Hand-over note after the visit to a firm that equips crop-trial stations.

They want a radio-controlled electric crawler carrier: two tracked sides with an open deck that straddles a planted bed. They mount cameras, sprayers or harvest crates on it and deliver it to the stations. They expect to take about 50 a year, built to order. It is a mid-priced product: cost matters, but a breakdown in the trial season costs them more.

What they need:
- It carries 150 kg, spread over a deck of at least 1000 x 1100 mm, no higher than 800 mm for loading by hand.
- Their equipment clamps onto 40 mm square tube. That is fixed.
- It passes over plants 550 mm tall.
- It runs in paths 450 mm wide. The path centres lie 800 to 1000 mm apart, depending on the trial, and the carrier is reset a few times a season with hand tools.
- Mean ground pressure stays below 25 kPa, loaded.
- It does at least 3.5 km/h, climbs and holds on a slope of 1 in 5 with its load, and turns round on a headland 2 m deep.
- Supply is 48 V, to suit their chargers, with 1.5 kW of drive power in all. One charge gives at least an hour's driving on level ground.
- If the radio link is lost, or someone presses a stop button on the machine, it stops and stays put.
- It fits a trailer bay 1.4 m long and 1.6 m wide, and weighs less than 200 kg empty.
- It works in rain, mud, dust and sun. It is hosed down gently, never pressure-washed.
- Station staff can reach the isolator, fuses and controls without tools.

Our side: a general machinery shop with milling, turning, sheet-metal work, sawing, welding and coating. Castings, mouldings, rubber goods, gears, springs, electronics and standard machine parts come from our usual suppliers.

**Design reasoning**

**1. Loads first**

I budget 145 kg for the empty carrier. A tally by group comes out higher, at about 169 kg, so I work at 170 + 150 = 320 kg, or 3140 N. I assume a rolling drag of 8% and a ground friction of 0.7. The hard cases are the loaded climb, a turn on the spot, and the whole payload set down on one deck tube.

**2. One rigid deck on two movable track modules**

Each module has two posts, 960 mm apart. The deck is one welded frame of 40 mm tube, 1150 x 1300 mm, flush on top for the customer's clamps.

Telescoping cross members would also change the gauge. They need long sliding fits that fill with mud, and the deck would change width with them. Instead, each post ends in a channel saddle under a drilled deck tube. Six holes at 50 mm pitch take an M16 bolt and an M12 stud, which gives five settings: track centres of 720, 820, 920, 1020 and 1120 mm. A sleeve welded into every hole lets the bolts be pulled up without crushing the tube. The saddle's gap is 41 mm, to take the coated tube and the pitch error of two weldments. The bolts would bend it for good, not spring it: closing 0.3 mm a side takes about 1.5 x 210 000 x 7 x 0.3 / 20² = 1650 MPa in its 7 mm cheeks, against 355 for S355. Shims must fill the gap before release.

The nearest setting is at most 25 mm a side off the path's middle. A module reaches 151.5 mm outward, to the face of its chain cover, so 177 of the available 225 mm is used.

The deck's top is at 720 mm and its underside at 680. With all 1500 N at the middle of one cross tube, taken as simply supported, the moment is 1500 x 1.22 / 4 = 458 N m. On 2.69 cm³ (40 x 1.5 tube) that is 170 MPa, against 235 for S235. The side rails, posts and drilled tubes have 2 mm walls.

**3. Enough track on the ground**

The idler's underside is level with those of the three roller pairs, so the contact runs from idler to last roller: 605 mm. With a 150 mm belt the mean pressure is 3140 / (2 x 605 x 150) = 0.017 N/mm², or 17 kPa.

**4. Motor high, chain outside**

A gearmotor on the sprocket shaft saves a chain. It would have to hang outside the wall, where its 92 mm hub reaches 187 mm from the module's middle. With the 25 mm offset, 13 mm of path is left for steering, and the gearbox sits in the mud. I put motor and worm box in a cabinet above the track and bring the power down by an 08B chain, 18 teeth to 18.

| Per track | N m |
|---|---|
| Rated: 2.4 x 25 x 0.7 | 42 |
| Peak | 84 |
| Climb, 1 in 5 | 37 |
| Spot turn, 1120 centres | 45 |
| Spot turn, 720 centres | 64 |

The sprocket has nine teeth at 60 mm pitch, so its pitch radius is 86 mm. The climb is (3140 x 0.196 + 246) / 2 x 0.086. For the turn, the wheel pairs stand 202 mm from the contact's middle on average, so each track needs 0.7 x 3140 x 0.202 / 1.12 = 396 N, plus 126 N of drag.

A 25:1 worm does not lock reliably. Each motor therefore has a 2 N m spring-applied brake: 50 N m at the sprocket, against 26 from the slope.

At peak the chain pulls 84 / 0.0366 = 2300 N. It acts 36 mm outside the bearing's middle, on a 20 mm journal: 105 MPa in bending and 53 in torsion, about 140 combined. Normalised C45 yields at 305, but fatigue at the sharp shoulder beside the bearing isn't shown and must be worked out. The gearbox slides 60 mm on its seat to set the chain. Its forward 36 mm adds 17.5 mm to the centres, and 2% of chain wear needs about 7.

A bare chain would be easier to clean and adjust, but it can take a finger at either sprocket. Each chain and both its sprockets therefore run under a fixed cover of 1.5 mm sheet, held by three M5 screws and wide enough for the gearbox's whole slide. The fan's air enters by twelve slots of 5 x 70 mm, too narrow for a finger and 32 mm from the chain. Together they open 4100 mm², against 3350 left free in the shaft's slot. The covers take 5 mm of path a side and weigh 2.4 kg the pair.

**5. A housing that lifts off over the track**

The track is endless, so the body must come away from it. Both 3 mm walls have a shaft slot that opens to the rear: the housing is lowered over the track and slid back onto the shaft. Three U-brackets on the undercarriage take M16 bolts through each wall, with 0.3 mm of play a side.

A long window in each wall gives a spanner access to the gearbox clamp bolts. The chain cover closes the outer window, so it comes off before the chain is set. The inner one stays open, 197 mm from the chain. It is 21 mm high, and ISO 13857 asks for 850 mm behind so long a slot once it is over 20 mm, but only 120 up to that. Before release the windows must be cut to 20 mm; the model below still has 21. A window also weakens the wall just where the chain pulls, so two welded ribs carry that pull past it. I estimate 140 MPa there at peak torque, to be tested.

**6. Wheels and tension**

The wheels are pairs of polyethylene discs that run either side of the track's guide lugs. Bearings pressed straight into plastic would loosen in the sun, so each disc has a knurled steel hub with two sealed 6004 bearings. The axles stand still, in sleeves welded to the undercarriage.

The idler's fork slides in the beam on a 35 mm tube, set by an M12 screw over 40 mm. At full reach 94 mm of tube remains in the beam. A recoil spring would protect the track from a trapped stone, but it takes length and adds parts. That risk stays open: I have left the spring out, and the buyer must say whether it goes in.

**7. Dry cabinets in front, breathing ones behind**

The battery is in the right front cabinet and the controls are in the left. Their doors close on foam and have quarter-turn latches. The rear cabinets hold the motors, which need air: a 92 mm fan draws it in through the chain cover and the shaft's slot and blows it out through the housing's top. Those two cabinets are therefore not sealed. The housing's outer window also opens into the chain cover, with 3300 mm² against the slots' 4100. Some 45% of the air may thus come back warm and dirty from over the track, so the motors' heat is to be tested.

**8. One cable across**

A single 20 mm harness joins the modules under the forward one of the two cross tubes. It carries battery power one way and the right motor's leads the other. Inside, sealing grommets join front and rear cabinets, and bows in the motor leads allow for the chain adjustment. The stop button or a lost link ramps the speed down in 0.6 s, then sets the brakes and opens the contactor. The button must also start a delayed relay that cuts the drives about a second later, whatever the processor does; it isn't in the model yet.

**Making, at 50 a year**

- Frames: sawn tube and laser-cut plate, welded in jigs and powder-coated. No part repays a casting pattern.
- Housings and cabinets: laser-cut and folded sheet. Flanges must leave room for the brake, and inside corners need a slit, which is welded shut in the jambs.
- Chain covers: a laser-cut face and three ears, welded to a bent strip.
- Axle sleeves, hubs, shafts and discs: turned from bar or rod. Track sprockets: milled from PA6 plate.
- Bearing seats, threads and sliding faces are masked for coating.
- Bought: tracks, chains and their sprockets, motors, gearboxes, bearings, fans, locks, hinges and electrics.

**Assembly**

1. Build the undercarriage: fork, axles, wheels.
2. Lay the track round the wheels, then slide the drive shaft, with its sprocket and bearings, into the loop from the side.
3. Fit fan, gearmotor and equipped tray to the housing, in that order, since the motor covers the fan's screws. Lower the cabinets over them and screw these from below.
4. Slide the post frame in from the side and bolt it.
5. Lower the housing over the track, slide it back and bolt it.
6. Fit chain sprockets and chain, set both tensions, and screw the chain cover on.
7. Lower the deck into the saddles, shim the gaps, bolt it, and plug in the harness.

For service, the chain is open to view once its cover is taken off, and the track comes off once the chain, its lower sprocket and the spacer are removed and the housing, with the deck off, is unbolted, slid forward and lifted.

**Check against the brief**

- Payload 150 kg: the deck carries it at rest, with 170 MPa in a cross tube taken alone. The post frames, housings and undercarriage below it, and jolts on rough ground, are to be tested.
- Deck: met, 1150 x 1300 mm at 720 mm, against 1000 x 1100 at 800, of 40 mm tube.
- Plants 550 mm: met if the harness is tied up afresh after each change of gauge. At the widest gauge it hangs to about 620 mm, and each narrower setting adds slack.
- Paths: met, 177 of 225 mm with the chain covers. The gauge is changed with spanners, with the deck unloaded and the saddles shimmed.
- Ground pressure: met, 17 of 25 kPa.
- Speed: met, 120 rpm x 0.54 m = 3.9 km/h, against 3.5.
- Slope: torque met on firm ground, 37 of 42 N m at the assumed 8% drag and with an evenly placed load. Above about 12% drag the climb needs more than the rated torque, so soft ground is to be tested. Tipping isn't shown: for a downhill stop at 0.18 g the centre of gravity must stay below 302 / (0.2 + 0.18) = 795 mm, even if midway along the contact, so the buyer must say how high the loads stand.
- Headland: met for a ground friction of 0.7; the swing circle is 1.76 m of the 2 m. Spot turns exceed the rated torque, so they are for short duty only.
- 48 V and 1.5 kW: met, two motors of 750 W. Whether their chargers suit a lithium pack is to be asked.
- One hour: to be tested. The drag takes 251 N x 1.08 m/s / 0.7 = 390 W. With motor losses and controls I assume 490 W, so the battery's 48 V x 20 Ah = 960 Wh gives some two hours.
- Stopping: to be tested, once the delayed relay is in. The ramp takes about 0.3 m, plus the time to notice a lost link.
- Trailer bay: met, 1175 x 1423 of 1400 x 1600 mm at the widest gauge, with the chain covers on.
- Mass below 200 kg: 145 budgeted, 169 tallied; to be weighed.
- Weather: to be tested, above all the open rear cabinets and the chain covers' air slots, which mud can clog, and the motors' heat with part of their air coming back. Their L-shaped doors also have a gap of about 30 mm in the flange at the inside corner, where nothing presses on the seal; a welded-in strip must close it.
- Access without tools: met for reaching them, through hand-latched doors. The 80 A fuse itself is bolted in, so changing it takes a spanner.
- Breakdowns in the season: open, until the recoil spring and the shaft's fatigue are settled.
- Cost: not costed. Grinding the large panels' edges by hand is a dear step.

design.py (build123d, millimetres) builds the pieces and their assembly, and ends with product, the parts list, where each made piece names the folder of its shop programs. Its other words: bodies: what moves as one, the first standing still; joins: how the copies of a body hold; joints: a tree, each at 0 in the pose drawn; stops: copies that meet at the end of a range; couples: gears, screws, belts and cables; rolls: how it runs on the floor; cables: drawn only; order: each copy with the way it comes from, and how far; show: about six seconds of the product at work; along: threaded on before the wire is fixed; bends: pressed aside as the other moves; carries: the load of its use; yearly: how many are made in a year; spec: the ratings, loads, sizes and flows of such a product; drives: what moves each axis; tools: tool points with their payload. Part 1 of 4:

FILE: design.py
"""Gantry crawler carrier: two electric track modules under an open tube deck.

The idler end is the front (-y) and the left module stands at +x. Within a module, u runs outward from the middle of its track.
"""
import math

from build123d import *


LEFT, RIGHT = 1, -1
SIDES = (LEFT, RIGHT)
BOTH = (1, -1)
FOOTED = (Align.CENTER, Align.CENTER, Align.MIN)
HUNG = (Align.CENTER, Align.CENTER, Align.MAX)
CLEARANCE = {3: 3.4, 4: 4.5, 5: 5.5, 6: 6.6, 8: 9, 10: 11, 12: 13, 16: 17}
PITCH = {3: 0.5, 4: 0.7, 5: 0.8, 6: 1, 8: 1.25, 10: 1.5, 12: 1.75, 16: 2, 20: 2.5}
WAVE_T = 0.5
EDGE_BREAK = 0.3  # on the cut edges of the housing's, the cabinets' and the chain covers' panels

# Deck
TUBE, TUBE_R = 40, 4
TUBE_WALL, LIGHT_WALL = 2, 1.5  # cross tubes, runs and tie rails are of the lighter tube
DECK_WIDTH, DECK_FRONT, DECK_REAR, DECK_TOP = 1300, -650, 500, 720
DECK_Z = DECK_TOP - TUBE / 2
DECK_MIDDLE = (DECK_FRONT + DECK_REAR) / 2
POST_Y = 480
CROSS_Y = (DECK_MIDDLE, 230)
RUN_X = 185
RUN_BAYS = list(zip((-POST_Y, *CROSS_Y), (*CROSS_Y, POST_Y)))
MODULE_X = 560
GAUGE_PITCH, GAUGE_HOLES, GAUGE_HOLE = 50, 6, 16.5
GAUGE_BOLT, GAUGE_BOLT_LENGTH, GAUGE_STUD, GAUGE_STUD_LENGTH, STUD_NOSE = 16, 80, 12, 140, 17
CRUSH_D, CRUSH_WALL, CRUSH_HOLE = 21.3, 2.6, 21.5  # a sleeve of DN15 pipe in each gauge hole
GAUGE_X = [MODULE_X + GAUGE_PITCH / 2 - k * GAUGE_PITCH for k in range(GAUGE_HOLES)]

# Track housing
HOUSING_HALF, HOUSING_WALL = 95, 3
HOUSING_INNER = HOUSING_HALF - HOUSING_WALL
HOUSING_FRONT, HOUSING_REAR, HOUSING_TOP, HOUSING_BOTTOM = -550, 510, 345, 187
LIP = 23
NOSE_Z, NOSE_Y = 310, -374
NOTCH_Y, NOTCH_TOP, NOTCH_R = (-268, -208), 238, 18
LOBE_FROM, LOBE_Y, LOBE_BOTTOM, LOBE_R = 304, (345, 461), 140, 22
TAIL_Z, TAIL_R = 234, 44
WINDOW, WINDOW_AT = (158, 21), (307, 328.5)
SHAFT_HOLE, SHAFT_SLOT = 44, 26
WALL_BOLT, WALL_BOLT_Z = 16, 231
BRACKET_Y = [-173 + 223 * k for k in range(3)]
BODY_PLAY = 0.3  # between each wall and the undercarriage; the coat and the bolts take it up
CARRIAGE_HALF = HOUSING_INNER - BODY_PLAY
RIB_HEIGHT, RIB_T, RIB_Y = 30, 4, 388  # two ribs that meet at RIB_Y carry the chain's pull past the window

# Post frames
FOOT_T = 5
FOOT_TOP = HOUSING_TOP + FOOT_T
FOOT_BOLT, FOOT_BOLT_U = 8, 77
FOOT_BOLT_Y = {"front": (-532, -420), "rear": (422, 497)}
GUSSET, GUSSET_T, GUSSET_LAND = 45, 4, 3
TIE_Z = 605
SADDLE_LENGTH, SADDLE_WIDTH, SADDLE_HEIGHT, SADDLE_WALL, SADDLE_GAP = 90, 55, 45, 8, 41  # the gap takes the coated tube as rolled, and the pitch of two weldments
SADDLE_LEAD = 1  # lead-in for the deck
SADDLE_HOLES = {GAUGE_PITCH / 2: GAUGE_HOLE, -GAUGE_PITCH / 2: CLEARANCE[GAUGE_STUD]}
POST_TOP = DECK_TOP - TUBE - SADDLE_WALL

# Rubber track 150 x 60 x 37
TRACK_WIDTH, TRACK_PITCH, TRACK_LINKS = 150, 60, 37
CARCASS, TREAD, CORD = 14, 12, 6
TREAD_BASE, TREAD_TOP, TREAD_MIDDLE = 24, 14, 62
TRACK_HOLE = (32, 18)
GUIDE_HEIGHT, GUIDE_BASE, GUIDE_TOP, GUIDE_U = 22, 26, 14, (9, 25)

# Wheels
ROLLER_D, IDLER_D = 150, 230
ROLLER_Y = [-163 + 204 * k for k in range(3)]
ROLLER_Z = CARCASS + TREAD + ROLLER_D / 2
IDLER_Y, IDLER_Z = -360, CARCASS + TREAD + IDLER_D / 2
DISC_U, DISC_WIDTH, DISC_EDGE, BOSS_D, BOSS_HEIGHT, BOSS_R = 28, 34, 2, 74, 6, 4
BEARING_BORE, BEARING_D, BEARING_WIDTH = 20, 42, 12  # 6004
WHEEL_HUB_D, WHEEL_HUB_LENGTH, WHEEL_HUB_RIB, WHEEL_HUB_RIB_D, HUB_LEAD, HUB_SEAT_D = 48, 34, 6, 37, 0.5, 41.98  # a steel hub holds both bearings
DISC_LIP, DISC_LIP_D, DISC_SEAT_D, DISC_LEAD = 3, 36, WHEEL_HUB_D - 0.1, 1
SLEEVE_HOLE, SLEEVE_D, SLEEVE_BORE, SLEEVE_HALF, SLEEVE_EDGE = 25, 24.8, 20.5, DISC_U + DISC_LIP, 0.3
AXLE_NUT_U = SLEEVE_HALF + 2 * BEARING_WIDTH + WHEEL_HUB_RIB
AXLE_HALF, AXLE_THREAD, JOURNAL_D = 88, 20, 19.99

# Beam and tensioner
BEAM_Y, BEAM_Z = (-236, 300), 162
BEAM_TOP = BEAM_Z + TUBE / 2
ROLLER_BEAM_PAST = 30
BRACKET_WIDTH, BRACKET_T, BRACKET_R, BRACKET_TOP, WELD_NUT_HEIGHT = 50, 8, 10, 254, 13
WELD_NUT_PILOT, WELD_NUT_HOLE = (18.8, 1.8), 19  # DIN 929 M16: the pilot centres the nut in the ear
BRACKET_LEAD = 3  # guides the walls over the ears
HANGER_T, HANGER_WIDTH, HANGER_Z = 3, 30, (ROLLER_Z + 6, BEAM_Z + 6)
HANGER_OFFSET = 32  # behind or ahead of a roller's axle
SLIDER, SLIDER_WALL, SLIDER_Y = 35, 2.5, (-340, -110)
FORK_Y, FORK_HEIGHT, FORK_T, FORK_R = -290, 26, 4, 22
TENSION_BOLT, TENSION_Z = 12, BEAM_TOP + 23  # a spanner's head passes over the beam, and a socket over the first bracket
LUG_T, ANVIL_T, LUG_TOP, LUG_Y = 12, 10, TENSION_Z + 14, -256
ANVIL_Y = BRACKET_Y[0] - BRACKET_WIDTH / 2 - ANVIL_T
ANVIL_GAP, TENSION_TRAVEL = 15, 32

# Track drive
DRIVE_Y, DRIVE_Z = 415, 188
SPROCKET_TEETH, SPROCKET_T = 9, 15
SPROCKET_ROOT_R = SPROCKET_TEETH * TRACK_PITCH / (2 * math.pi) - CORD
TOOTH_HEIGHT, TOOTH_BASE, TOOTH_TOP, TOOTH_FILLET = 17, 26, 13, 3.5
HUB_D, HUB_FLANGE_D, HUB_FLANGE_T, HUB_LENGTH, HUB_PCD, HUB_SET_AT = 45, 80, 10, 40, 62, 7.5
HUB_END_U = SPROCKET_T / 2 + HUB_FLANGE_T
SHAFT_D, COLLAR_D, SHAFT_FIT = 25, 30, 0.02
SHAFT_JOURNAL_D = BEARING_BORE - SHAFT_FIT
FLANGE_SIZE, FLANGE_BOLTS, FLANGE_T, FLANGE_HEIGHT = 86, 64, 12, 33.3  # UCF204
INSERT_WIDTH, INSERT_D, INSERT_SCREW_AT = 31, 29.6, 4.5  # inner ring of a UCF204
INSERT_U = (CARRIAGE_HALF - FLANGE_HEIGHT, CARRIAGE_HALF - FLANGE_HEIGHT + INSERT_WIDTH)
SHAFT_TAIL_U, SHAFT_WASHER = -HOUSING_INNER, (30, 6)
SPACER_D, SPACER_BORE, SPACER_EDGE = 28, 20.5, 0.5
BIG_KEY, SMALL_KEY = (8, 7, 4), (6, 6, 3.5)  # DIN 6885: width, height, depth in the shaft
HUB_KEY_LENGTH, GEARBOX_KEY_LENGTH, CHAIN_KEY_LENGTH = 32, 50, 28

# Roller chain ISO 606 08B
CHAIN_PITCH, CHAIN_ROLLER, CHAIN_INNER, CHAIN_PLATE, CHAIN_PLATE_T, CHAIN_PIN = 12.7, 8.51, 7.75, 11.8, 1.6, 4.45
CHAIN_TEETH, CHAIN_SPAN = 18, 20
CHAIN_R = CHAIN_PITCH / 2 / math.sin(math.pi / CHAIN_TEETH)
CHAIN_CENTRES = CHAIN_SPAN * CHAIN_PITCH
CHAIN_TIP_D, CHAIN_SEAT_R, CHAIN_TOOTH_T, CHAIN_HUB_D, CHAIN_WHEEL_LENGTH = 77.8, 4.33, 7.2, 56, 28  # stock sprocket 08B-1, 18 teeth
CHAIN_U = 110
CHAIN_WHEEL_U = CHAIN_U - CHAIN_TOOTH_T / 2

# Chain cover: its corners (y, z) clear the chain over the gearbox's whole slide, and take in the outer wall's window
COVER = [(382, 137.5), (463.5, 137.5), (463.5, 206), (366, 467), (218, 467), (218, 314)]
COVER_R, COVER_T, COVER_DEPTH = 23.5, 1.5, 55
COVER_SLOTS, COVER_SLOT, COVER_SLOT_PITCH, COVER_SLOTS_AT = 12, (70, 5), 11, (318, 335)  # for the fan's air, too narrow for a finger
COVER_EAR = (18, 20, 3)
COVER_EARS = ((2, 0.22), (5, 0.14), (3, 0.5))  # the corner before each ear, and its place along that side; two sit on the wall, the last on the cabinet

# Gearmotor: worm box NMRV050 and an 86-frame motor
GEAR_RATIO, WORM_CENTRES, GEARBOX_U = 25, 50, 25
GEARBOX_HALF, GEARBOX_TOP, GEARBOX_WIDTH, GEARBOX_HUB, GEARBOX_FACE = 60, 84, 85, 92, 80
GEARBOX_FEET, GEARBOX_FOOT_T = (70, 80), 7
MOTOR_FRAME, MOTOR_BOLTS, MOTOR_SPIGOT, MOTOR_FLANGE_T, MOTOR_LENGTH, BRAKE_LENGTH = 86, 69.6, 73, 10, 145, 42
MOTOR_SHAFT, MOTOR_SHAFT_LENGTH = 14, 35
MOTOR_BOX_AT, MOTOR_PLUG_HEIGHT, MOTOR_PLUGS = 70, 56, {"phases": (-20, 14), "hall": (-4, 9), "brake": (9, 8), "fan": (21, 7)}
BASE_T, BASE_LENGTH, BASE_WIDTH, BASE_BOLTS, BASE_SINK_D = 12, 116, 118, (100, 80), 18
MOTOR_TRAVEL = (-36, 24)
OUTPUT_Z = HOUSING_TOP + BASE_T + GEARBOX_HALF
CHAIN_ANGLE = 180 - math.degrees(math.asin((OUTPUT_Z - DRIVE_Z) / CHAIN_CENTRES))
OUTPUT_Y = DRIVE_Y + CHAIN_CENTRES * math.cos(math.radians(CHAIN_ANGLE))
MOTOR_Y, MOTOR_Z = OUTPUT_Y - GEARBOX_FACE, OUTPUT_Z + WORM_CENTRES
END_PLATE_D, END_PLATE_T, END_SCREW, END_TAP_DEPTH = 34, 4, 8, 20

# Cooling: a 92 fan under each motor draws air in at the shaft's slot and blows it out through the housing's top
FAN, FAN_DEPTH, FAN_HOLES, FAN_BORE, FAN_HUB_D, FAN_Y, FAN_LEAD = 92, 38, 82.5, 88, 40, 90, (43, 28)
GRILLE_SLOTS, GRILLE_SLOT, GRILLE_PITCH = 7, 7, 11

# Cabinets
CABINET_Y = {"front": (-398, -43), "rear": (-41, 409)}
CABINET_TOP = 575
SKIN, FACE_T, DOOR_T, DOOR_DEPTH = 1.2, 1.5, 1.5, 10.5
GASKET_T, GASKET_SQUEEZE = 6, 1.5  # soft foam
GASKET_U = HOUSING_HALF - DOOR_DEPTH + GASKET_SQUEEZE - GASKET_T
HOOD_U = (-HOUSING_HALF + SKIN, HOUSING_HALF - FACE_T)
HOOD_MIDDLE = sum(HOOD_U) / 2
HOOD_FLANGE, HOOD_SCREW_IN, HOOD_SCREW_U, CLINCH_HOLE = 20, 11, 60, 6.4
OPENING = {"front": [(-386, 353), (-52, 353), (-52, 567), (-386, 567)],
           "rear": [(-19, 367), (191, 367), (191, 494), (372, 494), (372, 559), (-19, 559)]}
DOOR_GAP, DOOR_SLIT = 2, 32
JAMB_LIP, JAMB_SLIT, PAN_SEAM = 8, 16.5, 0.15
OUTPUT_SLOT, OUTPUT_SLOT_Y = (124, 34), 308
HINGE, HINGE_HOLES, HINGE_T, HINGE_AXIS, KNUCKLE_D, KNUCKLE = 40, 24, 4, 5, 9, 16
HINGE_Y = {"front": -381, "rear": 369}
HINGE_Z = {"front": (387, 535), "rear": (528,)}
LATCH_AT = {"front": (-118, 470), "rear": (8, 498)}  # the spindle
LATCH_WAY = {"front": 1, "rear": -1}
LATCH_LENGTH, LATCH_WIDTH, LATCH_T, LATCH_DROP = 90, 28, 5, 25
LOCK_DROP, LOCK_D, SPINDLE_BUSH, SPINDLE_SQUARE = 45, 18, 18, 6
LATCH_SCREW_DROP, CAM_PLAY = (16, 62), 0.1
CAM_T, CAM_WIDTH, CAM_R, CAM_HUB_R, CAM_SHORT = 5, 16, 16, 11, 0.5
CAM_RAMP = (10, 2)  # length and rise of the lead-in, which takes the door from where it first meets its gasket
CAM_U = GASKET_U - SKIN
CAM_REACH = {"front": OPENING["front"][1][0] - LATCH_AT["front"][0], "rear": LATCH_AT["rear"][0] - OPENING["rear"][0][0]}
GROMMET_Z, GROMMET_HOLE = 530, 50
SOCKET_Y, SOCKET_Z, SOCKET_D, SOCKET_DEPTH = -5, 548, 32, 10
HARNESS_D, HARNESS_SAG, PLUG_KNEE, PLUG_ANGLE, PLUG_LENGTH = 20, 40, 26, 62, 28
TIE_X = (-325, 0, 325)
AERIAL_AT, AERIAL_D, AERIAL_STUD, AERIAL_DEPTH = (-72, -310), 26, 8, 10  # (u, y) on top of the left front cabinet
BUTTON_AT, BUTTON_D, BUTTON_HEAD, BUTTON_DEPTH = (-45, 520), 22, (40, 28), 24  # (u, z) on the front of the left cabinet, in a 22.5 panel hole
CORE_D = {"plus": 6, "minus": 6, "phases": 8, "hall": 5, "brake": 4}
POLES = {"plus": (-7, 7), "minus": (-9, -3), "phases": (2, 2), "hall": (8, -7), "brake": (-1, -10)}  # (y, z) on the harness socket
HARNESS_WAYS = {"plus": (-14, 9), "minus": (-16, -2), "phases": (-4, 14), "hall": (-5, 2), "brake": (-10, -12)}  # (u, z) in the grommet
MOTOR_WAYS = {"phases": (13, 6), "hall": (12, -7), "brake": (2, -13)}
BOW_SAG = {"phases": 0, "hall": 0, "brake": 8}

# Trays and electrics
TRAY_Y, TRAY_LENGTH, TRAY_T, TRAY_U, TRAY_TOP = -222, 300, 3, (-80, 66), 560
TRAY_FLOOR = HOUSING_TOP + TRAY_T
TRAY_SCREWS = [(u, TRAY_Y + way * 140) for u in (-20, 55) for way in BOTH]
BATTERY = (140, 240, 130)
PAD, PAD_SQUEEZE, PAD_U = (200, 40, 3), 0.5, (-50, 30)
BATTERY_Z = TRAY_FLOOR + PAD[2]
BATTERY_POSTS = {"plus": (20, -325), "minus": (20, -125), "charge": (-10, -160)}
POST_HEIGHT = 8
STRAP_T, STRAP_WIDTH, STRAP_Z, STRAP_HALF, STRAP_SCREW_Y = 1.5, 40, 415, 120.3, 138
EAR_T = 3.5
# name: side, seat, place on it ((y, z) on the upright, (u, y) on the floor), body, pitch of its two screws
UNITS = {"Fuse holder": (RIGHT, "upright", (-325, 528), (50, 26, 24), 64),
         "Isolator": (RIGHT, "upright", (-238, 528), (62, 50, 32), 76),
         "Charge socket": (RIGHT, "upright", (-155, 528), (36, 36, 22), 50),
         "Motor driver": (LEFT, "upright", (-265, 496), (170, 116, 42), 184),
         "Contactor": (LEFT, "floor", (-25, -130), (56, 44, 52), 70),
         "Control fuse": (LEFT, "floor", (36, -128), (38, 18, 20), 52),
         "Converter": (LEFT, "floor", (30, -310), (52, 48, 22), 66),
         "Precharge relay": (LEFT, "floor", (18, -215), (30, 28, 28), 44),
         "Precharge resistor": (LEFT, "floor", (50, -215), (28, 15, 14), 42)}
# name: terminal: x and y on the unit's top, diameter
TERMINALS = {"Fuse holder": {"in": (-15, 0, 10), "out": (15, 0, 10)},
             "Isolator": {"in": (-23, 0, 10), "out": (23, 0, 10)},
             "Charge socket": {"leads": (11, 0, 8)},
             "Motor driver": {"plus": (72, -46, 10), "minus": (72, -28, 10), "right phases": (72, 44, 14), "right hall": (72, 22, 9),
                              "left phases": (46, 44, 14), "left hall": (46, 22, 9), "command": (-70, -30, 9)},
             "Contactor": {"in": (16, 8, 10), "out": (-16, 8, 10), "coil": (0, -12, 8)},
             "Control fuse": {"in": (12, 0, 7), "out": (-12, 0, 7)},
             "Converter": {"plus": (16, -10, 8), "minus": (16, 10, 8), "out": (-16, 10, 8)},
             "Precharge relay": {"in": (9, -7, 7), "out": (-9, -7, 7), "coil": (-9, 7, 8)},
             "Precharge resistor": {"in": (-9, 0, 6), "out": (9, 0, 6)}}
RECEIVER, RECEIVER_AT = (47, 26, 15), (-215, 400)
BOARD, BOARD_AT, BOARD_HOLES, STANDOFF = (100, 70, 1.6), (-312, 394), (92, 62), 8
BOARD_PLUGS = {"supply": (-33, -27), "stop": (-19, -27), "coil": (-2, -27), "precharge": (15, -27), "left brake": (31, -27), "right brake": (43, -4),
               "command": (-22, 29), "receiver": (18, 29)}
BOARD_PLUG_HEIGHT = dict.fromkeys(BOARD_PLUGS, 7) | {"stop": 8.5, "precharge": 6}


# ---------------------------------------------------------------- outlines

def outline(corners):
    """A face through corners (x, y) or (x, y, radius)."""
    with BuildSketch() as sketch:
        Polygon(*[c[:2] for c in corners], align=None)
        for c in corners:
            if len(c) > 2:
                fillet(sketch.vertices().sort_by_distance((c[0], c[1], 0))[0], c[2])
    face = sketch.sketch.face()
    return face if face.normal_at().Z > 0 else -face


def shifted(points, by, closed=True):
    """A line of points, moved to its left."""
    steps = list(zip(points, points[1:] + points[:1] * closed))
    lefts = [((a[1] - b[1]) / math.dist(a, b), (b[0] - a[0]) / math.dist(a, b)) for a, b in steps]
    before, after = (lefts[-1:] + lefts[:-1], lefts) if closed else ([(0, 0)] + lefts, lefts + [(0, 0)])
    return [tuple(c + by * (i + j) / (1 + m[0] * n[0] + m[1] * n[1]) for c, i, j in zip(p, m, n)) for p, m, n in zip(points, before, after)]


def turns(points):
    """1 for each left turn along a line of points, -1 for each right turn."""
    return [1 if (b[0] - a[0]) * (c[1] - b[1]) > (b[1] - a[1]) * (c[0] - b[0]) else -1 for a, b, c in zip(points, points[1:], points[2:])]


def folded(points, t, r):
    """The section of a bent sheet that lies to the left of the points, with inside radius r."""
    def rounded(line, inside):
        return [line[0], *[(*p, r if way == inside else r + t) for p, way in zip(line[1:], turns(points))], line[-1]]
    return outline(rounded(points, -1) + rounded(shifted(points, t, closed=False), 1)[::-1])


def datum(x, y):
    """The sketch plane that brings the point (x, y) of an outline to the piece's origin."""
    return Plane(origin=(-x, -y, 0))


def inset(corners, by, r=1):
    return outline([(*p, r) for p in shifted(corners, by)])


def free_edges(face, seam=None):
    """The cut edges of a face that a hand meets: its outline, windows and slots, but for a weld seam at y = seam."""
    return [edge for wire in face.wires() if len(wire.edges()) > 1 for edge in wire.edges() if round(edge.center().Y, 2) != seam]


def dressed(blank, seam=None):
    """A flat panel with its free edges broken on both sides, as either may face outward."""
    with BuildPart() as panel:
        add(blank)
        chamfer([edge for face in panel.faces().filter_by(Plane.XY) for edge in free_edges(face, seam)], EDGE_BREAK)
    return panel.part


# ---------------------------------------------------------------- deck and post frames

def square_tube(length, mitred=False, size=TUBE, wall=TUBE_WALL):
    """Along x, about its middle; mitred ends leave the long side at +y."""
    with BuildPart() as tube:
        with BuildSketch(Plane.YZ):
            RectangleRounded(size, size, TUBE_R)
            RectangleRounded(size - 2 * wall, size - 2 * wall, TUBE_R - wall, mode=Mode.SUBTRACT)
        extrude(amount=length / 2 + size * mitred, both=True)
        if mitred:
            for way in BOTH:
                split(bisect_by=Plane(origin=(way * length / 2, 0, 0), z_dir=(way, -1, 0)), keep=Keep.BOTTOM)
    return tube.part


def make_side_rail():
    return square_tube(DECK_REAR - DECK_FRONT - TUBE, mitred=True)


def make_front_bar():
    return square_tube(DECK_WIDTH - TUBE, mitred=True)


def make_cross_tube():
    return square_tube(DECK_WIDTH - 2 * TUBE, wall=LIGHT_WALL)


def gauge_tube(tube):
    with BuildPart() as drilled:
        add(tube)
        with BuildSketch(Plane.XZ):
            with Locations(*[(side * x, 0) for side in SIDES for x in GAUGE_X]):
                Circle(CRUSH_HOLE / 2)
        extrude(amount=TUBE, both=True, mode=Mode.SUBTRACT)
    return drilled.part


def make_front_gauge_tube():
    return gauge_tube(square_tube(DECK_WIDTH - 2 * TUBE))


def make_rear_gauge_tube():
    return gauge_tube(make_front_bar())


def make_crush_sleeve():
    """Welded through a gauge tube and dressed flush, so that the bolts can be pulled up hard."""
    with BuildPart() as sleeve:
        with BuildSketch(Plane.YZ):
            Circle(CRUSH_D / 2)
            Circle(GAUGE_HOLE / 2, mode=Mode.SUBTRACT)
        extrude(amount=TUBE / 2, both=True)
    return sleeve.part


def make_front_run():
    return square_tube(RUN_BAYS[0][1] - RUN_BAYS[0][0] - TUBE, wall=LIGHT_WALL)


def make_middle_run():
    return square_tube(RUN_BAYS[1][1] - RUN_BAYS[1][0] - TUBE, wall=LIGHT_WALL)


def make_rear_run():
    return square_tube(RUN_BAYS[2][1] - RUN_BAYS[2][0] - TUBE, wall=LIGHT_WALL)


def make_post():
    return square_tube(POST_TOP - FOOT_TOP)


def make_tie_rail():
    return square_tube(2 * POST_Y - TUBE, wall=LIGHT_WALL)


def make_saddle():
    """The channel under a gauge tube; the bolt toward +x and the stud spring its cheeks onto the tube."""
    with BuildPart() as saddle:
        Box(SADDLE_LENGTH, SADDLE_WIDTH, SADDLE_HEIGHT, align=FOOTED)
        with Locations((0, 0, SADDLE_WALL)):
            Box(SADDLE_LENGTH, SADDLE_GAP, SADDLE_HEIGHT, align=FOOTED, mode=Mode.SUBTRACT)
        chamfer(saddle.edges().filter_by(Axis.X).group_by(Axis.Z)[-1].sort_by(Axis.Y)[1:3], SADDLE_LEAD)
        with BuildSketch(Plane.XZ):
            for x, d in SADDLE_HOLES.items():
                with Locations((x, DECK_Z - POST_TOP)):
                    Circle(d / 2)
        extrude(amount=SADDLE_WIDTH, both=True, mode=Mode.SUBTRACT)
    return saddle.part


def foot(end, front, rear, post_y):
    with BuildPart() as plate:
        with BuildSketch(datum(0, post_y)):
            with Locations((0, (front + rear) / 2)):
                RectangleRounded(2 * HOUSING_HALF, rear - front, 2)
            with Locations(*[(way * FOOT_BOLT_U, y) for way in BOTH for y in FOOT_BOLT_Y[end]]):
                Circle(CLEARANCE[FOOT_BOLT] / 2, mode=Mode.SUBTRACT)
            with Locations((0, post_y)):
                Circle(4, mode=Mode.SUBTRACT)  # vents the post
        extrude(amount=FOOT_T)
    return plate.part


def make_front_foot():
    return foot("front", HOUSING_FRONT, CABINET_Y["front"][0] - 1, -POST_Y)


def make_rear_foot():
    return foot("rear", CABINET_Y["rear"][1] + 1, HOUSING_REAR, POST_Y)


def make_gusset():
    with BuildPart() as gusset:
        extrude(outline([(0, 0), (GUSSET, 0), (GUSSET, GUSSET_LAND), (GUSSET_LAND, GUSSET), (0, GUSSET)]), GUSSET_T)
    return gusset.part


# ---------------------------------------------------------------- track housing

def wall_blank():
    """Seen from the left: x runs rearward, y up from the housing's top."""
    corners = [(HOUSING_FRONT, HOUSING_TOP), (HOUSING_FRONT, NOSE_Z, 3), (NOSE_Y, HOUSING_BOTTOM, 5),
               (NOTCH_Y[0], HOUSING_BOTTOM, NOTCH_R), (NOTCH_Y[0], NOTCH_TOP, NOTCH_R), (NOTCH_Y[1], NOTCH_TOP, NOTCH_R), (NOTCH_Y[1], HOUSING_BOTTOM, NOTCH_R),
               (LOBE_FROM, HOUSING_BOTTOM, 5), (LOBE_Y[0], LOBE_BOTTOM, LOBE_R), (LOBE_Y[1], LOBE_BOTTOM, LOBE_R), (LOBE_Y[1], TAIL_Z, 3),
               (HOUSING_REAR, TAIL_Z, TAIL_R), (HOUSING_REAR, HOUSING_TOP)]
    with BuildPart() as wall:
        with BuildSketch(datum(0, HOUSING_TOP)):
            add(outline(corners))
            with Locations(WINDOW_AT):
                RectangleRounded(*WINDOW, 1.5, mode=Mode.SUBTRACT)
            with Locations(*COVER_SCREWS[:2]):  # clinch nuts, in the outer wall only
                Circle(CLINCH_HOLE / 2, mode=Mode.SUBTRACT)
            with Locations(*[(y, WALL_BOLT_Z) for y in BRACKET_Y]):
                Circle(CLEARANCE[WALL_BOLT] / 2, mode=Mode.SUBTRACT)
            with Locations((DRIVE_Y, DRIVE_Z)):
                Circle(SHAFT_HOLE / 2, mode=Mode.SUBTRACT)
                Rectangle(HOUSING_REAR - DRIVE_Y, SHAFT_SLOT, align=(Align.MIN, Align.CENTER), mode=Mode.SUBTRACT)
                with GridLocations(FLANGE_BOLTS, FLANGE_BOLTS, 2, 2):
                    Circle(CLEARANCE[10] / 2, mode=Mode.SUBTRACT)
        extrude(amount=HOUSING_WALL)
    return wall.part


def make_housing_wall():
    return dressed(wall_blank(), seam=0)


TOP_SECTION = [(HOUSING_REAR, -LIP), (HOUSING_REAR, 0), (HOUSING_FRONT, 0), (HOUSING_FRONT, -LIP)]
FOOT_BOLTS = [(way * FOOT_BOLT_U, y) for rows in FOOT_BOLT_Y.values() for y in rows for way in BOTH]
HOOD_SCREWS = {end: [(HOOD_MIDDLE + way * HOOD_SCREW_U, y) for y in (front + HOOD_SCREW_IN, rear - HOOD_SCREW_IN) for way in BOTH] for end, (front, rear) in CABINET_Y.items()}
GEARBOX_BOLTS, CLAMP_BOLTS = [[(GEARBOX_U + a * width / 2, OUTPUT_Y + b * length / 2) for a in BOTH for b in BOTH] for width, length in (GEARBOX_FEET, BASE_BOLTS)]
FAN_SCREWS = [(GEARBOX_U + a * FAN_HOLES / 2, FAN_Y + b * FAN_HOLES / 2) for a in BOTH for b in BOTH]


def top_blank(side):
    with BuildPart() as top:
        extrude(Plane.YZ * folded(TOP_SECTION, HOUSING_WALL, HOUSING_WALL), HOUSING_INNER, both=True)
        with BuildSketch():
            with Locations(*FOOT_BOLTS):
                Circle(CLEARANCE[FOOT_BOLT] / 2)
            with Locations(*[(side * u, y) for u, y in HOOD_SCREWS["front"] + HOOD_SCREWS["rear"]]):
                Circle(CLEARANCE[5] / 2)
            with Locations(*[(side * u, y) for u, y in TRAY_SCREWS]):  # clinch nuts
                Circle(CLINCH_HOLE / 2)
            with Locations(*[(side * u, y) for u, y in FAN_SCREWS]):
                Circle(CLEARANCE[4] / 2)
            for x in [(k - GRILLE_SLOTS // 2) * GRILLE_PITCH for k in range(GRILLE_SLOTS)]:  # the fan's grille
                with Locations((side * GEARBOX_U + x, FAN_Y)):
                    SlotOverall(round(math.sqrt(FAN_BORE ** 2 - 4 * x ** 2)) - 2, GRILLE_SLOT, rotation=90)
            with Locations((side * GEARBOX_U, OUTPUT_Y + sum(MOTOR_TRAVEL) / 2)), GridLocations(BASE_BOLTS[0], 0, 2, 1):  # chain adjustment
                SlotCenterToCenter(BASE_BOLTS[1] + MOTOR_TRAVEL[1] - MOTOR_TRAVEL[0], CLEARANCE[8], rotation=90)
        extrude(amount=-HOUSING_WALL, mode=Mode.SUBTRACT)
    return top.part


def housing_top(side):
    """The ends of its lips are its free edges; its long sides lie in the seams with the walls."""
    with BuildPart() as top:
        add(top_blank(side))
        chamfer(top.edges().filter_by(Axis.X).group_by(Axis.Z)[0], EDGE_BREAK)
    return top.part


def make_left_housing_top():
    return housing_top(LEFT)


def make_right_housing_top():
    return housing_top(RIGHT)


def make_seat_rib():
    """One stands on the housing's top beside the motor base; one joins both walls under it."""
    with BuildPart() as rib:
        with BuildSketch():
            Rectangle(2 * HOUSING_INNER, RIB_HEIGHT)
        extrude(amount=RIB_T)
    return rib.part


# ---------------------------------------------------------------- chain cover: seen from the left, about the drive shaft

def cover_side(corner, part):
    """A place on the side that follows a corner, and the way outward."""
    a, b = Vector(COVER[corner]), Vector(COVER[(corner + 1) % len(COVER)])
    way = (b - a).normalized()
    return a + (b - a) * part, Vector(way.Y, -way.X)


COVER_SIDES = [cover_side(*ear) for ear in COVER_EARS]
COVER_SCREWS = [(spot.X + way.X * COVER_EAR[0] / 2, spot.Y + way.Y * COVER_EAR[0] / 2) for spot, way in COVER_SIDES]


def make_cover_rim():
    """A strip bent round the chain; its ends are welded together."""
    with BuildPart() as strip:
        with BuildSketch(datum(DRIVE_Y, DRIVE_Z)):
            add(inset(COVER, 0, COVER_R))
            add(inset(COVER, COVER_T, COVER_R - COVER_T), mode=Mode.SUBTRACT)
        extrude(amount=COVER_DEPTH)
    return strip.part


def make_cover_face():
    with BuildPart() as face:
        with BuildSketch(datum(DRIVE_Y, DRIVE_Z)):
            add(inset(COVER, 0, COVER_R))
            with Locations(COVER_SLOTS_AT), GridLocations(COVER_SLOT_PITCH, 0, COVER_SLOTS, 1):
                SlotOverall(*COVER_SLOT, rotation=90, mode=Mode.SUBTRACT)
        extrude(amount=COVER_T)
    return dressed(face.part)


def make_cover_ear():
    """Welded to the rim at x = 0."""
    length, width, t = COVER_EAR
    with BuildPart() as ear:
        extrude(outline([(0, -width / 2), (length, -width / 2, 3), (length, width / 2, 3), (0, width / 2)]), t)
        with Locations((length / 2, 0)):
            Hole(CLEARANCE[5] / 2)
    return ear.part


# ---------------------------------------------------------------- beam, tensioner and wheels

def make_beam():
    return square_tube(BEAM_Y[1] - BEAM_Y[0])


def make_roller_beam():
    with BuildPart() as beam:
        add(square_tube(ROLLER_Y[-1] - ROLLER_Y[0] + 2 * ROLLER_BEAM_PAST))
        with BuildSketch(Plane.XZ):
            with Locations(*[(y - ROLLER_Y[1], 0) for y in ROLLER_Y]):
                Circle(SLEEVE_HOLE / 2)
        extrude(amount=TUBE, both=True, mode=Mode.SUBTRACT)
    return beam.part


BRACKET_SECTION = [(-CARRIAGE_HALF, BRACKET_TOP - BEAM_TOP), (-CARRIAGE_HALF, 0), (CARRIAGE_HALF, 0), (CARRIAGE_HALF, BRACKET_TOP - BEAM_TOP)]


def bracket_blank():
    """A U across the beam; the wall bolts screw into nuts welded inside its ears."""
    with BuildPart() as bracket:
        extrude(Plane.XZ * folded(BRACKET_SECTION, BRACKET_T, BRACKET_R), BRACKET_WIDTH / 2, both=True)
        with BuildSketch(Plane.YZ):
            with Locations((0, WALL_BOLT_Z - BEAM_TOP)):
                Circle(WELD_NUT_HOLE / 2)
        extrude(amount=HOUSING_HALF, both=True, mode=Mode.SUBTRACT)
    return bracket.part


def make_beam_bracket():
    with BuildPart() as bracket:
        add(bracket_blank())
        tops = bracket.edges().filter_by(Axis.Y).group_by(Axis.Z)[-1].sort_by(Axis.X)
        chamfer([tops[0], tops[-1]], BRACKET_LEAD)
    return bracket.part


def make_hanger():
    """A strap that ties the roller beam to the beam"""
    with BuildPart() as strap:
        with BuildSketch():
            RectangleRounded(HANGER_WIDTH, HANGER_Z[1] - HANGER_Z[0], 3)
        extrude(amount=HANGER_T)
    return strap.part


def make_fork_cheek():
    """About the idler's axle."""
    low, high = [(FORK_Y - IDLER_Y, BEAM_Z - IDLER_Z + way * FORK_HEIGHT / 2) for way in (-1, 1)]

    def touch(corner, way):
        return polar(FORK_R, math.degrees(math.atan2(corner[1], corner[0]) + way * math.acos(FORK_R / math.hypot(*corner))))
    with BuildPart() as cheek:
        with BuildSketch():
            add(outline([touch(low, -1), (*low, 3), (*high, 3), touch(high, 1), (0, 0)]))
            Circle(FORK_R)
            Circle(SLEEVE_HOLE / 2, mode=Mode.SUBTRACT)
        extrude(amount=FORK_T)
    return cheek.part


def make_slider():
    return square_tube(SLIDER_Y[1] - SLIDER_Y[0], size=SLIDER, wall=SLIDER_WALL)


def lug(tube, t, hole):
    """As wide as its tube's flat top, so that the welds load the tube's side walls."""
    half, seat = tube / 2 - TUBE_R, BEAM_Z + tube / 2
    with BuildPart() as plate:
        with BuildSketch(datum(0, TENSION_Z)):
            add(outline([(-half, seat), (half, seat), (half, LUG_TOP, 4), (-half, LUG_TOP, 4)]))
        extrude(amount=t)
        Hole(hole / 2)
    return plate.part


def make_tension_lug():
    return lug(SLIDER, LUG_T, TENSION_BOLT)


def make_tension_anvil():
    return lug(TUBE, ANVIL_T, CLEARANCE[TENSION_BOLT])


def turned(profile):
    """A body about z from corners (radius, z) or (radius, z, fillet)."""
    with BuildPart() as body:
        revolve(Plane.XZ * outline(profile), Axis.Z)
    return body.part


def bush_profile(d, bore, length, c):
    return [(bore / 2 + c, 0), (d / 2 - c, 0), (d / 2, c), (d / 2, length - c), (d / 2 - c, length), (bore / 2 + c, length), (bore / 2, length - c), (bore / 2, c)]


def make_axle_sleeve():
    return turned(bush_profile(SLEEVE_D, SLEEVE_BORE, 2 * SLEEVE_HALF, SLEEVE_EDGE))


def make_wheel_spacer():
    """Between the inner rings of a disc's two bearings"""
    return turned(bush_profile(SLEEVE_D, SLEEVE_BORE, WHEEL_HUB_RIB, SLEEVE_EDGE))


def relief(thread):
    """Width and diameter of the groove in which a thread ends."""
    return 2 * PITCH[thread], thread - 1.5 * PITCH[thread]


def threaded_end(thread, shoulder, end, journal):
    """Corners (radius, z) from a journal that ends at shoulder to the tip of its thread."""
    way, (width, d), c = math.copysign(1, end - shoulder), relief(thread), 0.75 * PITCH[thread]
    r = journal / 2
    return [(r, shoulder), (d / 2, shoulder), (d / 2, shoulder + way * width), (r, shoulder + way * width), (r, end - way * c), (r - c, end), (0, end)]


AXLE_SHOULDER = AXLE_NUT_U - 1
WHEEL_AXLE = threaded_end(AXLE_THREAD, -AXLE_SHOULDER, -AXLE_HALF, JOURNAL_D)[::-1] + threaded_end(AXLE_THREAD, AXLE_SHOULDER, AXLE_HALF, JOURNAL_D)


def make_wheel_axle():
    return turned(WHEEL_AXLE)


def make_wheel_hub():
    """A bearing is pressed in from each end, against the rib. Its knurl bites deeper into the disc than the plastic grows in the sun"""
    with BuildPart() as hub:
        add(turned(bush_profile(WHEEL_HUB_D, HUB_SEAT_D, WHEEL_HUB_LENGTH, HUB_LEAD)))
        with Locations((0, 0, BEARING_WIDTH)):
            Cylinder(WHEEL_HUB_D / 2, WHEEL_HUB_RIB, align=FOOTED)
        Hole(WHEEL_HUB_RIB_D / 2)
    return hub.part


def disc(d):
    """The lip at its back passes the push of the track's guide lugs to the hub."""
    top = DISC_WIDTH + BOSS_HEIGHT
    with BuildPart() as wheel:
        Cylinder(d / 2, DISC_WIDTH, align=FOOTED)
        chamfer(wheel.edges().filter_by(GeomType.CIRCLE), DISC_EDGE)
        Cylinder(BOSS_D / 2, top, align=FOOTED)
        fillet(wheel.edges().sort_by(Axis.Z)[-1], BOSS_R)
        with Locations((0, 0, top)):
            CounterBoreHole(DISC_LIP_D / 2, DISC_SEAT_D / 2, top - DISC_LIP)
        chamfer(wheel.edges().group_by(Axis.Z)[-1].sort_by(SortBy.RADIUS)[0], DISC_LEAD)
    return wheel.part


def make_roller_disc():
    return disc(ROLLER_D)


def make_idler_disc():
    return disc(IDLER_D)


# ---------------------------------------------------------------- shafts and sprockets: z is u, keys lie toward +x

CHAIN_KEY_U = CHAIN_WHEEL_U + CHAIN_WHEEL_LENGTH / 2
CHAIN_WASHER_U = CHAIN_WHEEL_U + CHAIN_WHEEL_LENGTH
HUB_KEY_U = HUB_END_U - HUB_LENGTH / 2
SEAT_R = (SHAFT_D - SHAFT_FIT) / 2
SHAFT_END_U = CHAIN_WASHER_U - 0.5  # short of the hub's face, so that the washer clamps the sprocket
CHAIN_END = [(SHAFT_JOURNAL_D / 2, SHAFT_END_U - 0.5), (SHAFT_JOURNAL_D / 2 - 0.5, SHAFT_END_U), (0, SHAFT_END_U)]
DRIVE_SHAFT = [(0, SHAFT_TAIL_U), (SHAFT_JOURNAL_D / 2 - 1, SHAFT_TAIL_U), (SHAFT_JOURNAL_D / 2, SHAFT_TAIL_U + 1),
               (SHAFT_JOURNAL_D / 2, -INSERT_U[0]), (SEAT_R - 0.5, -INSERT_U[0]), (SEAT_R, -INSERT_U[0] + 0.5), (SEAT_R, HUB_END_U),
               (COLLAR_D / 2, HUB_END_U), (COLLAR_D / 2, INSERT_U[0] - 1), (COLLAR_D / 2 - 1, INSERT_U[0]), (SHAFT_JOURNAL_D / 2, INSERT_U[0]), *CHAIN_END]
OUTPUT_TAIL_U, OUTPUT_COLLAR_U = GEARBOX_U - GEARBOX_HUB / 2 + 0.5, GEARBOX_U + GEARBOX_HUB / 2
OUTPUT_SHAFT = [(0, OUTPUT_TAIL_U), (SEAT_R - 1, OUTPUT_TAIL_U), (SEAT_R, OUTPUT_TAIL_U + 1), (SEAT_R, OUTPUT_COLLAR_U), (COLLAR_D / 2, OUTPUT_COLLAR_U),
                (COLLAR_D / 2, INSERT_U[1] - 0.5), (COLLAR_D / 2 - 0.5, INSERT_U[1]), (SHAFT_JOURNAL_D / 2, INSERT_U[1]), *CHAIN_END]
# key, its length, its middle, diameter of the shaft there
CHAIN_KEYWAY = (SMALL_KEY, CHAIN_KEY_LENGTH + SMALL_KEY[0], CHAIN_KEY_U, BEARING_BORE)  # its round ends lie outside the hub
HUB_KEY = (BIG_KEY, HUB_KEY_LENGTH, HUB_KEY_U, SHAFT_D)
GEARBOX_KEY = (BIG_KEY, GEARBOX_KEY_LENGTH, GEARBOX_U, SHAFT_D)


def parallel_key(key, length, u, d, play=0):
    with BuildPart() as bar:
        with BuildSketch(Plane.YZ.offset(d / 2 - key[2])):
            with Locations((0, u)):
                SlotOverall(length + play, key[0], rotation=90)
        extrude(amount=key[1])
    return bar.part


def make_chain_key():
    """Square-ended, so that it bears over the whole length of the hub."""
    width, height, depth = SMALL_KEY
    with BuildPart() as bar:
        with Locations((BEARING_BORE / 2 - depth + height / 2, 0, CHAIN_KEY_U)):
            Box(height, width, CHAIN_KEY_LENGTH)
    return bar.part


def keyway_top(key, d):
    return d / 2 - key[2] + key[1] + 0.3


def keyed_bore(key, d):
    with BuildSketch() as bore:
        Circle(d / 2)
        Rectangle(keyway_top(key, d), key[0], align=(Align.MIN, Align.CENTER))
    return bore.sketch


END_DRILL, END_DRILL_DEPTH = 6.8, END_TAP_DEPTH + 4


def keyed_shaft(profile, key, tapped):
    """tapped: (u, way) of each end that takes a screw."""
    with BuildPart() as shaft:
        add(turned(profile))
        add([parallel_key(*key, 0.2), parallel_key(*CHAIN_KEYWAY, 0.2)], mode=Mode.SUBTRACT)
        with Locations(*[Plane(origin=(0, 0, u), z_dir=(0, 0, way)) for u, way in tapped]):
            CounterBoreHole(END_DRILL / 2, END_SCREW / 2, END_TAP_DEPTH, END_DRILL_DEPTH)
    return shaft.part


def make_drive_shaft():
    return keyed_shaft(DRIVE_SHAFT, HUB_KEY, [(SHAFT_END_U, 1)])


def make_output_shaft():
    return keyed_shaft(OUTPUT_SHAFT, GEARBOX_KEY, [(SHAFT_END_U, 1), (OUTPUT_TAIL_U, -1)])


def make_end_plate():
    with BuildPart() as plate:
        Cylinder(END_PLATE_D / 2, END_PLATE_T, align=FOOTED)
        Hole(CLEARANCE[END_SCREW] / 2)
    return plate.part


def make_shaft_washer():
    with BuildPart() as washer:
        Cylinder(SHAFT_WASHER[0] / 2, SHAFT_WASHER[1], align=FOOTED)
        Hole(CLEARANCE[END_SCREW] / 2)
    return washer.part


SPACER_LENGTH = CHAIN_WHEEL_U - INSERT_U[1]


def make_bearing_spacer():
    return turned(bush_profile(SPACER_D, SPACER_BORE, SPACER_LENGTH, SPACER_EDGE))


HUB_SCREWS = [polar(HUB_PCD / 2, 45 + 90 * k) for k in range(4)]
HUB_PROFILE = [(SHAFT_D / 2 + 0.5, 0), (HUB_D / 2 - 1, 0), (HUB_D / 2 - SHAFT_FIT, 1), (HUB_D / 2 - SHAFT_FIT, HUB_LENGTH - HUB_FLANGE_T),
               (HUB_FLANGE_D / 2, HUB_LENGTH - HUB_FLANGE_T), (HUB_FLANGE_D / 2, HUB_LENGTH - 0.5), (HUB_FLANGE_D / 2 - 0.5, HUB_LENGTH),
               (SHAFT_D / 2 + 0.5, HUB_LENGTH), (SHAFT_D / 2, HUB_LENGTH - 0.5), (SHAFT_D / 2, 0.5)]


def make_sprocket_hub():
    with BuildPart() as hub:
        add(turned(HUB_PROFILE))
        extrude(keyed_bore(BIG_KEY, SHAFT_D), HUB_LENGTH, mode=Mode.SUBTRACT)
        with Locations(*[(x, y, HUB_LENGTH) for x, y in HUB_SCREWS]):
            Hole(CLEARANCE[8] / 2, HUB_FLANGE_T)
        with Locations(Plane(origin=(-HUB_D / 2, 0, HUB_SET_AT), z_dir=(-1, 0, 0))):  # set screw
            Hole(8 / 2, HUB_D / 2)
    return hub.part


def make_track_sprocket():
    tip = SPROCKET_ROOT_R + TOOTH_HEIGHT
    tooth = [(SPROCKET_ROOT_R - 3, -TOOTH_BASE / 2), (tip, -TOOTH_TOP / 2, 3), (tip, TOOTH_TOP / 2, 3), (SPROCKET_ROOT_R - 3, TOOTH_BASE / 2)]
    with BuildPart() as sprocket:
        with BuildSketch() as plan:
            Circle(SPROCKET_ROOT_R)
            with PolarLocations(0, SPROCKET_TEETH):
                add(outline(tooth))
            fillet([v for v in plan.vertices() if abs(math.hypot(v.X, v.Y) - SPROCKET_ROOT_R) < 0.01], TOOTH_FILLET)
            Circle(HUB_D / 2, mode=Mode.SUBTRACT)
            with Locations(*HUB_SCREWS):
                Circle(CLEARANCE[8] / 2, mode=Mode.SUBTRACT)
        extrude(amount=SPROCKET_T)
    return sprocket.part

def make_motor_base():
    """The gearbox is screwed to it on the bench; the clamp bolts screw into it from below, so that one spanner sets the chain."""
    with BuildPart() as base:
        with BuildSketch():
            RectangleRounded(BASE_WIDTH, BASE_LENGTH, 6)
        extrude(amount=BASE_T)
        with GridLocations(*BASE_BOLTS, 2, 2):  # tapped M8
            Hole(8 / 2)
        with Locations(Plane(origin=(0, 0, 0), x_dir=(1, 0, 0), z_dir=(0, 0, -1))), GridLocations(*GEARBOX_FEET, 2, 2):
            CounterSinkHole(CLEARANCE[8] / 2, BASE_SINK_D / 2, BASE_T, 90)
    return base.part


# ---------------------------------------------------------------- cabinets: flat pieces are seen from the left, about the cabinet's front bottom corner

def hood_section(end):
    length, height = CABINET_Y[end][1] - CABINET_Y[end][0], CABINET_TOP - HOUSING_TOP
    return [(length - HOOD_FLANGE, 0), (length, 0), (length, height), (0, height), (0, 0), (HOOD_FLANGE, 0)]


def hood(end):
    """Top and both ends, with a flange under each end; the housing is the cabinet's floor."""
    front, rear = CABINET_Y[end]
    with BuildPart() as sheet:
        extrude(Plane.YZ * folded(hood_section(end), SKIN, SKIN), (HOOD_U[1] - HOOD_U[0]) / 2, both=True)
        with Locations(*[(u - HOOD_MIDDLE, y - front, SKIN) for u, y in HOOD_SCREWS[end]]):  # clinch nuts
            Hole(CLINCH_HOLE / 2, SKIN)
        with Locations(Plane(origin=(0, rear - front if end == "front" else 0, GROMMET_Z - HOUSING_TOP), z_dir=(0, 1, 0))):  # cable way
            Hole(GROMMET_HOLE / 2, 2 * SKIN)
    return sheet.part


def make_right_front_hood():
    return hood("front")


def make_left_front_hood():
    with BuildPart() as sheet:
        add(hood("front"))
        with Locations(Plane(origin=(BUTTON_AT[0] - HOOD_MIDDLE, 0, BUTTON_AT[1] - HOUSING_TOP), z_dir=(0, -1, 0))):  # stop button
            Hole(BUTTON_D / 2 + 0.25, SKIN)
        with Locations((AERIAL_AT[0] - HOOD_MIDDLE, AERIAL_AT[1] - CABINET_Y["front"][0], CABINET_TOP - HOUSING_TOP)):  # aerial
            Hole(AERIAL_STUD / 2 + 0.25, SKIN)
    return sheet.part


def make_motor_hood():
    return hood("rear")


def cabinet_datum(end):
    return datum(CABINET_Y[end][0], HOUSING_TOP)


def cabinet_outline(end):
    front, rear = CABINET_Y[end]
    return outline([(front, HOUSING_TOP, 2 * SKIN), (rear, HOUSING_TOP, 2 * SKIN), (rear, CABINET_TOP, 2 * SKIN), (front, CABINET_TOP, 2 * SKIN)])


def hinge_holes(end, on_door):
    way = LATCH_WAY[end] if on_door else -LATCH_WAY[end]
    return [(HINGE_Y[end] + way * HINGE_HOLES / 2, z + up * HINGE_HOLES / 2) for z in HINGE_Z[end] for up in BOTH]


def back_blank(end):
    with BuildPart() as back:
        with BuildSketch(cabinet_datum(end)):
            add(cabinet_outline(end))
            if end == "rear":
                with Locations((SOCKET_Y, SOCKET_Z)):
                    Circle(SOCKET_D / 2 + 0.25, mode=Mode.SUBTRACT)
        extrude(amount=SKIN)
    return back.part


def make_front_cabinet_back():
    return dressed(back_blank("front"))


def make_rear_cabinet_back():
    return dressed(back_blank("rear"))


def face_blank(end):
    with BuildPart() as face:
        with BuildSketch(cabinet_datum(end)):
            add(cabinet_outline(end))
            add(inset(OPENING[end], 0), mode=Mode.SUBTRACT)
            with Locations(*hinge_holes(end, on_door=False)):
                Circle(CLEARANCE[4] / 2, mode=Mode.SUBTRACT)
            if end == "rear":
                with Locations(*COVER_SCREWS[2:]):  # clinch nut
                    Circle(CLINCH_HOLE / 2, mode=Mode.SUBTRACT)
                with Locations((OUTPUT_SLOT_Y, OUTPUT_Z)):
                    SlotOverall(*OUTPUT_SLOT, mode=Mode.SUBTRACT)
        extrude(amount=FACE_T)
    return face.part


def make_front_cabinet_face():
    return dressed(face_blank("front"))


def make_rear_cabinet_face():
    return dressed(face_blank("rear"))


def gasket(end):
    """On the jamb's lip; the edge of the door's flange sinks into it"""
    with BuildPart() as ring:
        with BuildSketch(cabinet_datum(end)):
            add(inset(OPENING[end], SKIN))
            add(inset(OPENING[end], JAMB_LIP), mode=Mode.SUBTRACT)
        extrude(amount=GASKET_T)
    return ring.part


def make_front_gasket():
    return gasket("front")


def make_rear_gasket():
    return gasket("rear")


# Doors and jambs are folded pans, drawn about the middle of their opening. Their corners, and the slit in a rear jamb, are welded shut, which is not drawn
OPENING_AT = {end: [(min(values) + max(values)) / 2 for values in zip(*corners)] for end, corners in OPENING.items()}
# how far its outside lies within the opening, thickness, depth, and how far one flange stops short of an inside corner
DOOR_PAN, JAMB_PAN = (DOOR_GAP, DOOR_T, DOOR_DEPTH, DOOR_SLIT), (-SKIN, SKIN, HOOD_U[1] - CAM_U, JAMB_SLIT)


def pan_corners(end, sizes):
    """Where the bends begin."""
    return [(y - OPENING_AT[end][0], z - OPENING_AT[end][1]) for y, z in shifted(OPENING[end], sizes[0] + 2 * sizes[1])]


def pan_flanges(end, sizes):
    """For each flange: its plane (x along the bend, y inward), and the span of its bend and of its straight part, which closes the corners."""
    corners, (_, t, _, slit) = pan_corners(end, sizes), sizes
    ways = turns(corners[-1:] + corners + corners[:1])
    for a, b, first, last in zip(corners, corners[1:] + corners[:1], ways, ways[1:] + ways[:1]):
        bend = (slit * (first < 0), math.dist(a, b) - 2 * t * (last < 0))
        yield Plane(origin=(*a, 0), x_dir=Vector(b) - Vector(a)), bend, (bend[0] - (t - PAN_SEAM) * (first > 0), bend[1] + (t - PAN_SEAM) * (last > 0))


def pan(floor, end, sizes, way):
    """The floor's outside lies on z = 0, and the flanges stand toward way * z."""
    _, t, depth, _ = sizes
    with BuildPart() as sheet:
        extrude(floor, t)
        for plane, bend, straight in pan_flanges(end, sizes):
            extrude(plane * (Plane.YZ.offset(bend[0]) * folded([(-2 * t, depth), (-2 * t, 0), (t, 0)], t, t)), bend[1] - bend[0])
            with Locations(plane), Locations((sum(straight) / 2, -1.5 * t, 2 * t)):
                Box(straight[1] - straight[0], t, depth - 2 * t, align=FOOTED)
        if way < 0:
            mirror(about=Plane.XY, mode=Mode.REPLACE)
    return sheet.part


def jamb_floor(end):
    """The lip behind a door"""
    with BuildSketch() as lip:
        add(outline(pan_corners(end, JAMB_PAN)))
        add(datum(*OPENING_AT[end]) * inset(OPENING[end], JAMB_LIP), mode=Mode.SUBTRACT)
    return lip.face()


def make_front_jamb():
    return pan(jamb_floor("front"), "front", JAMB_PAN, LEFT)


def make_left_rear_jamb():
    return pan(jamb_floor("rear"), "rear", JAMB_PAN, LEFT)


def make_right_rear_jamb():
    return pan(jamb_floor("rear"), "rear", JAMB_PAN, RIGHT)


def door_floor(end):
    y, z = LATCH_AT[end]
    with BuildSketch() as leaf:
        add(outline(pan_corners(end, DOOR_PAN)))
        with Locations(datum(*OPENING_AT[end])):
            with Locations(*hinge_holes(end, on_door=True), *[(y, z - drop) for drop in LATCH_SCREW_DROP]):
                Circle(CLEARANCE[4] / 2, mode=Mode.SUBTRACT)
            with Locations((y, z)):
                Circle(SPINDLE_BUSH / 2 + 0.25, mode=Mode.SUBTRACT)
            with Locations((y, z - LOCK_DROP)):
                Circle(LOCK_D / 2 + 0.25, mode=Mode.SUBTRACT)
    return leaf.face()


def make_left_front_door():
    return pan(door_floor("front"), "front", DOOR_PAN, -LEFT)


def make_right_front_door():
    return pan(door_floor("front"), "front", DOOR_PAN, -RIGHT)


def make_left_rear_door():
    return pan(door_floor("rear"), "rear", DOOR_PAN, -LEFT)


def make_right_rear_door():
    return pan(door_floor("rear"), "rear", DOOR_PAN, -RIGHT)


def cam_blank(end):
    """Its tongue lies behind the jamb; the notch in its hub stops on the head of the latch's upper screw, a quarter turn apart."""
    stop, tip = CAP_HEAD[4] / 2 + 0.05, CAM_REACH[end] - CAM_SHORT
    with BuildPart() as cam:
        with BuildSketch() as plan:
            Circle(CAM_R)
            with Locations((stop, stop)):
                Rectangle(2 * CAM_R, 2 * CAM_R, align=(Align.MAX, Align.MAX), mode=Mode.SUBTRACT)
            Circle(CAM_HUB_R)
            with Locations((tip / 2, 0)):
                RectangleRounded(tip, CAM_WIDTH, 3)
            Rectangle(SPINDLE_SQUARE + 0.3, SPINDLE_SQUARE + 0.3, mode=Mode.SUBTRACT)
        extrude(amount=CAM_T)
    return cam.part


def latch_cam(end):
    tip = CAM_REACH[end] - CAM_SHORT
    with BuildPart() as cam:
        add(cam_blank(end))
        for z, way in ((0, 1), (CAM_T, -1)):
            leading = outline([(CAM_RAMP[0] - CAM_WIDTH / 2, z), (-CAM_WIDTH / 2, z), (-CAM_WIDTH / 2, z + way * CAM_RAMP[1])])
            extrude(Plane.YZ.offset(CAM_R) * leading, tip, mode=Mode.SUBTRACT)
    return cam.part


def make_long_cam():
    return latch_cam("front")


def make_short_cam():
    return latch_cam("rear")


# ---------------------------------------------------------------- trays

def tray_section(side):
    points = [(side * (TRAY_U[0] - TRAY_T), TRAY_TOP - HOUSING_TOP), (side * (TRAY_U[0] - TRAY_T), 0), (side * TRAY_U[1], 0)]
    return points[::side]


def unit_screws(name):
    """Its two screws, in the terms of the unit's place."""
    _, seat, (a, b), _, pitch = UNITS[name]
    return [(a + way * pitch / 2, b) if seat == "upright" else (a, b + way * pitch / 2) for way in BOTH]


BOARD_SCREWS = [(BOARD_AT[0] + a * BOARD_HOLES[0] / 2, BOARD_AT[1] + b * BOARD_HOLES[1] / 2) for a in BOTH for b in BOTH]
STRAP_SCREWS = [(TRAY_Y + way * STRAP_SCREW_Y, STRAP_Z) for way in BOTH]
STANDOFF_HOLE = 4.2


def tray(side, inserts, insert_hole):
    """A floor and an upright; the units sit on M4 studs that are pressed in from behind."""
    studs = {seat: [p for name, unit in UNITS.items() if unit[:2] == (side, seat) for p in unit_screws(name)] for seat in ("floor", "upright")}
    with BuildPart() as sheet:
        extrude(Plane.XZ * folded(tray_section(side), TRAY_T, TRAY_T), TRAY_LENGTH / 2, both=True)
        for spots, d in ((TRAY_SCREWS, CLEARANCE[5]), (studs["floor"], 4)):
            if spots:
                with Locations(*[(side * u, y - TRAY_Y, TRAY_T) for u, y in spots]):
                    Hole(d / 2, TRAY_T)
        with BuildSketch(Plane.YZ.shift_origin((0, -TRAY_Y, -HOUSING_TOP))):
            with Locations(*studs["upright"]):
                Circle(4 / 2)
            with Locations(*inserts):
                Circle(insert_hole / 2)
        extrude(amount=HOUSING_HALF, both=True, mode=Mode.SUBTRACT)
    return sheet.part


def make_controller_tray():
    return tray(LEFT, BOARD_SCREWS, STANDOFF_HOLE)


def make_battery_tray():
    return tray(RIGHT, STRAP_SCREWS, CLINCH_HOLE)


STRAP_DEPTH = BATTERY[0] + PAD[2] - PAD_SQUEEZE
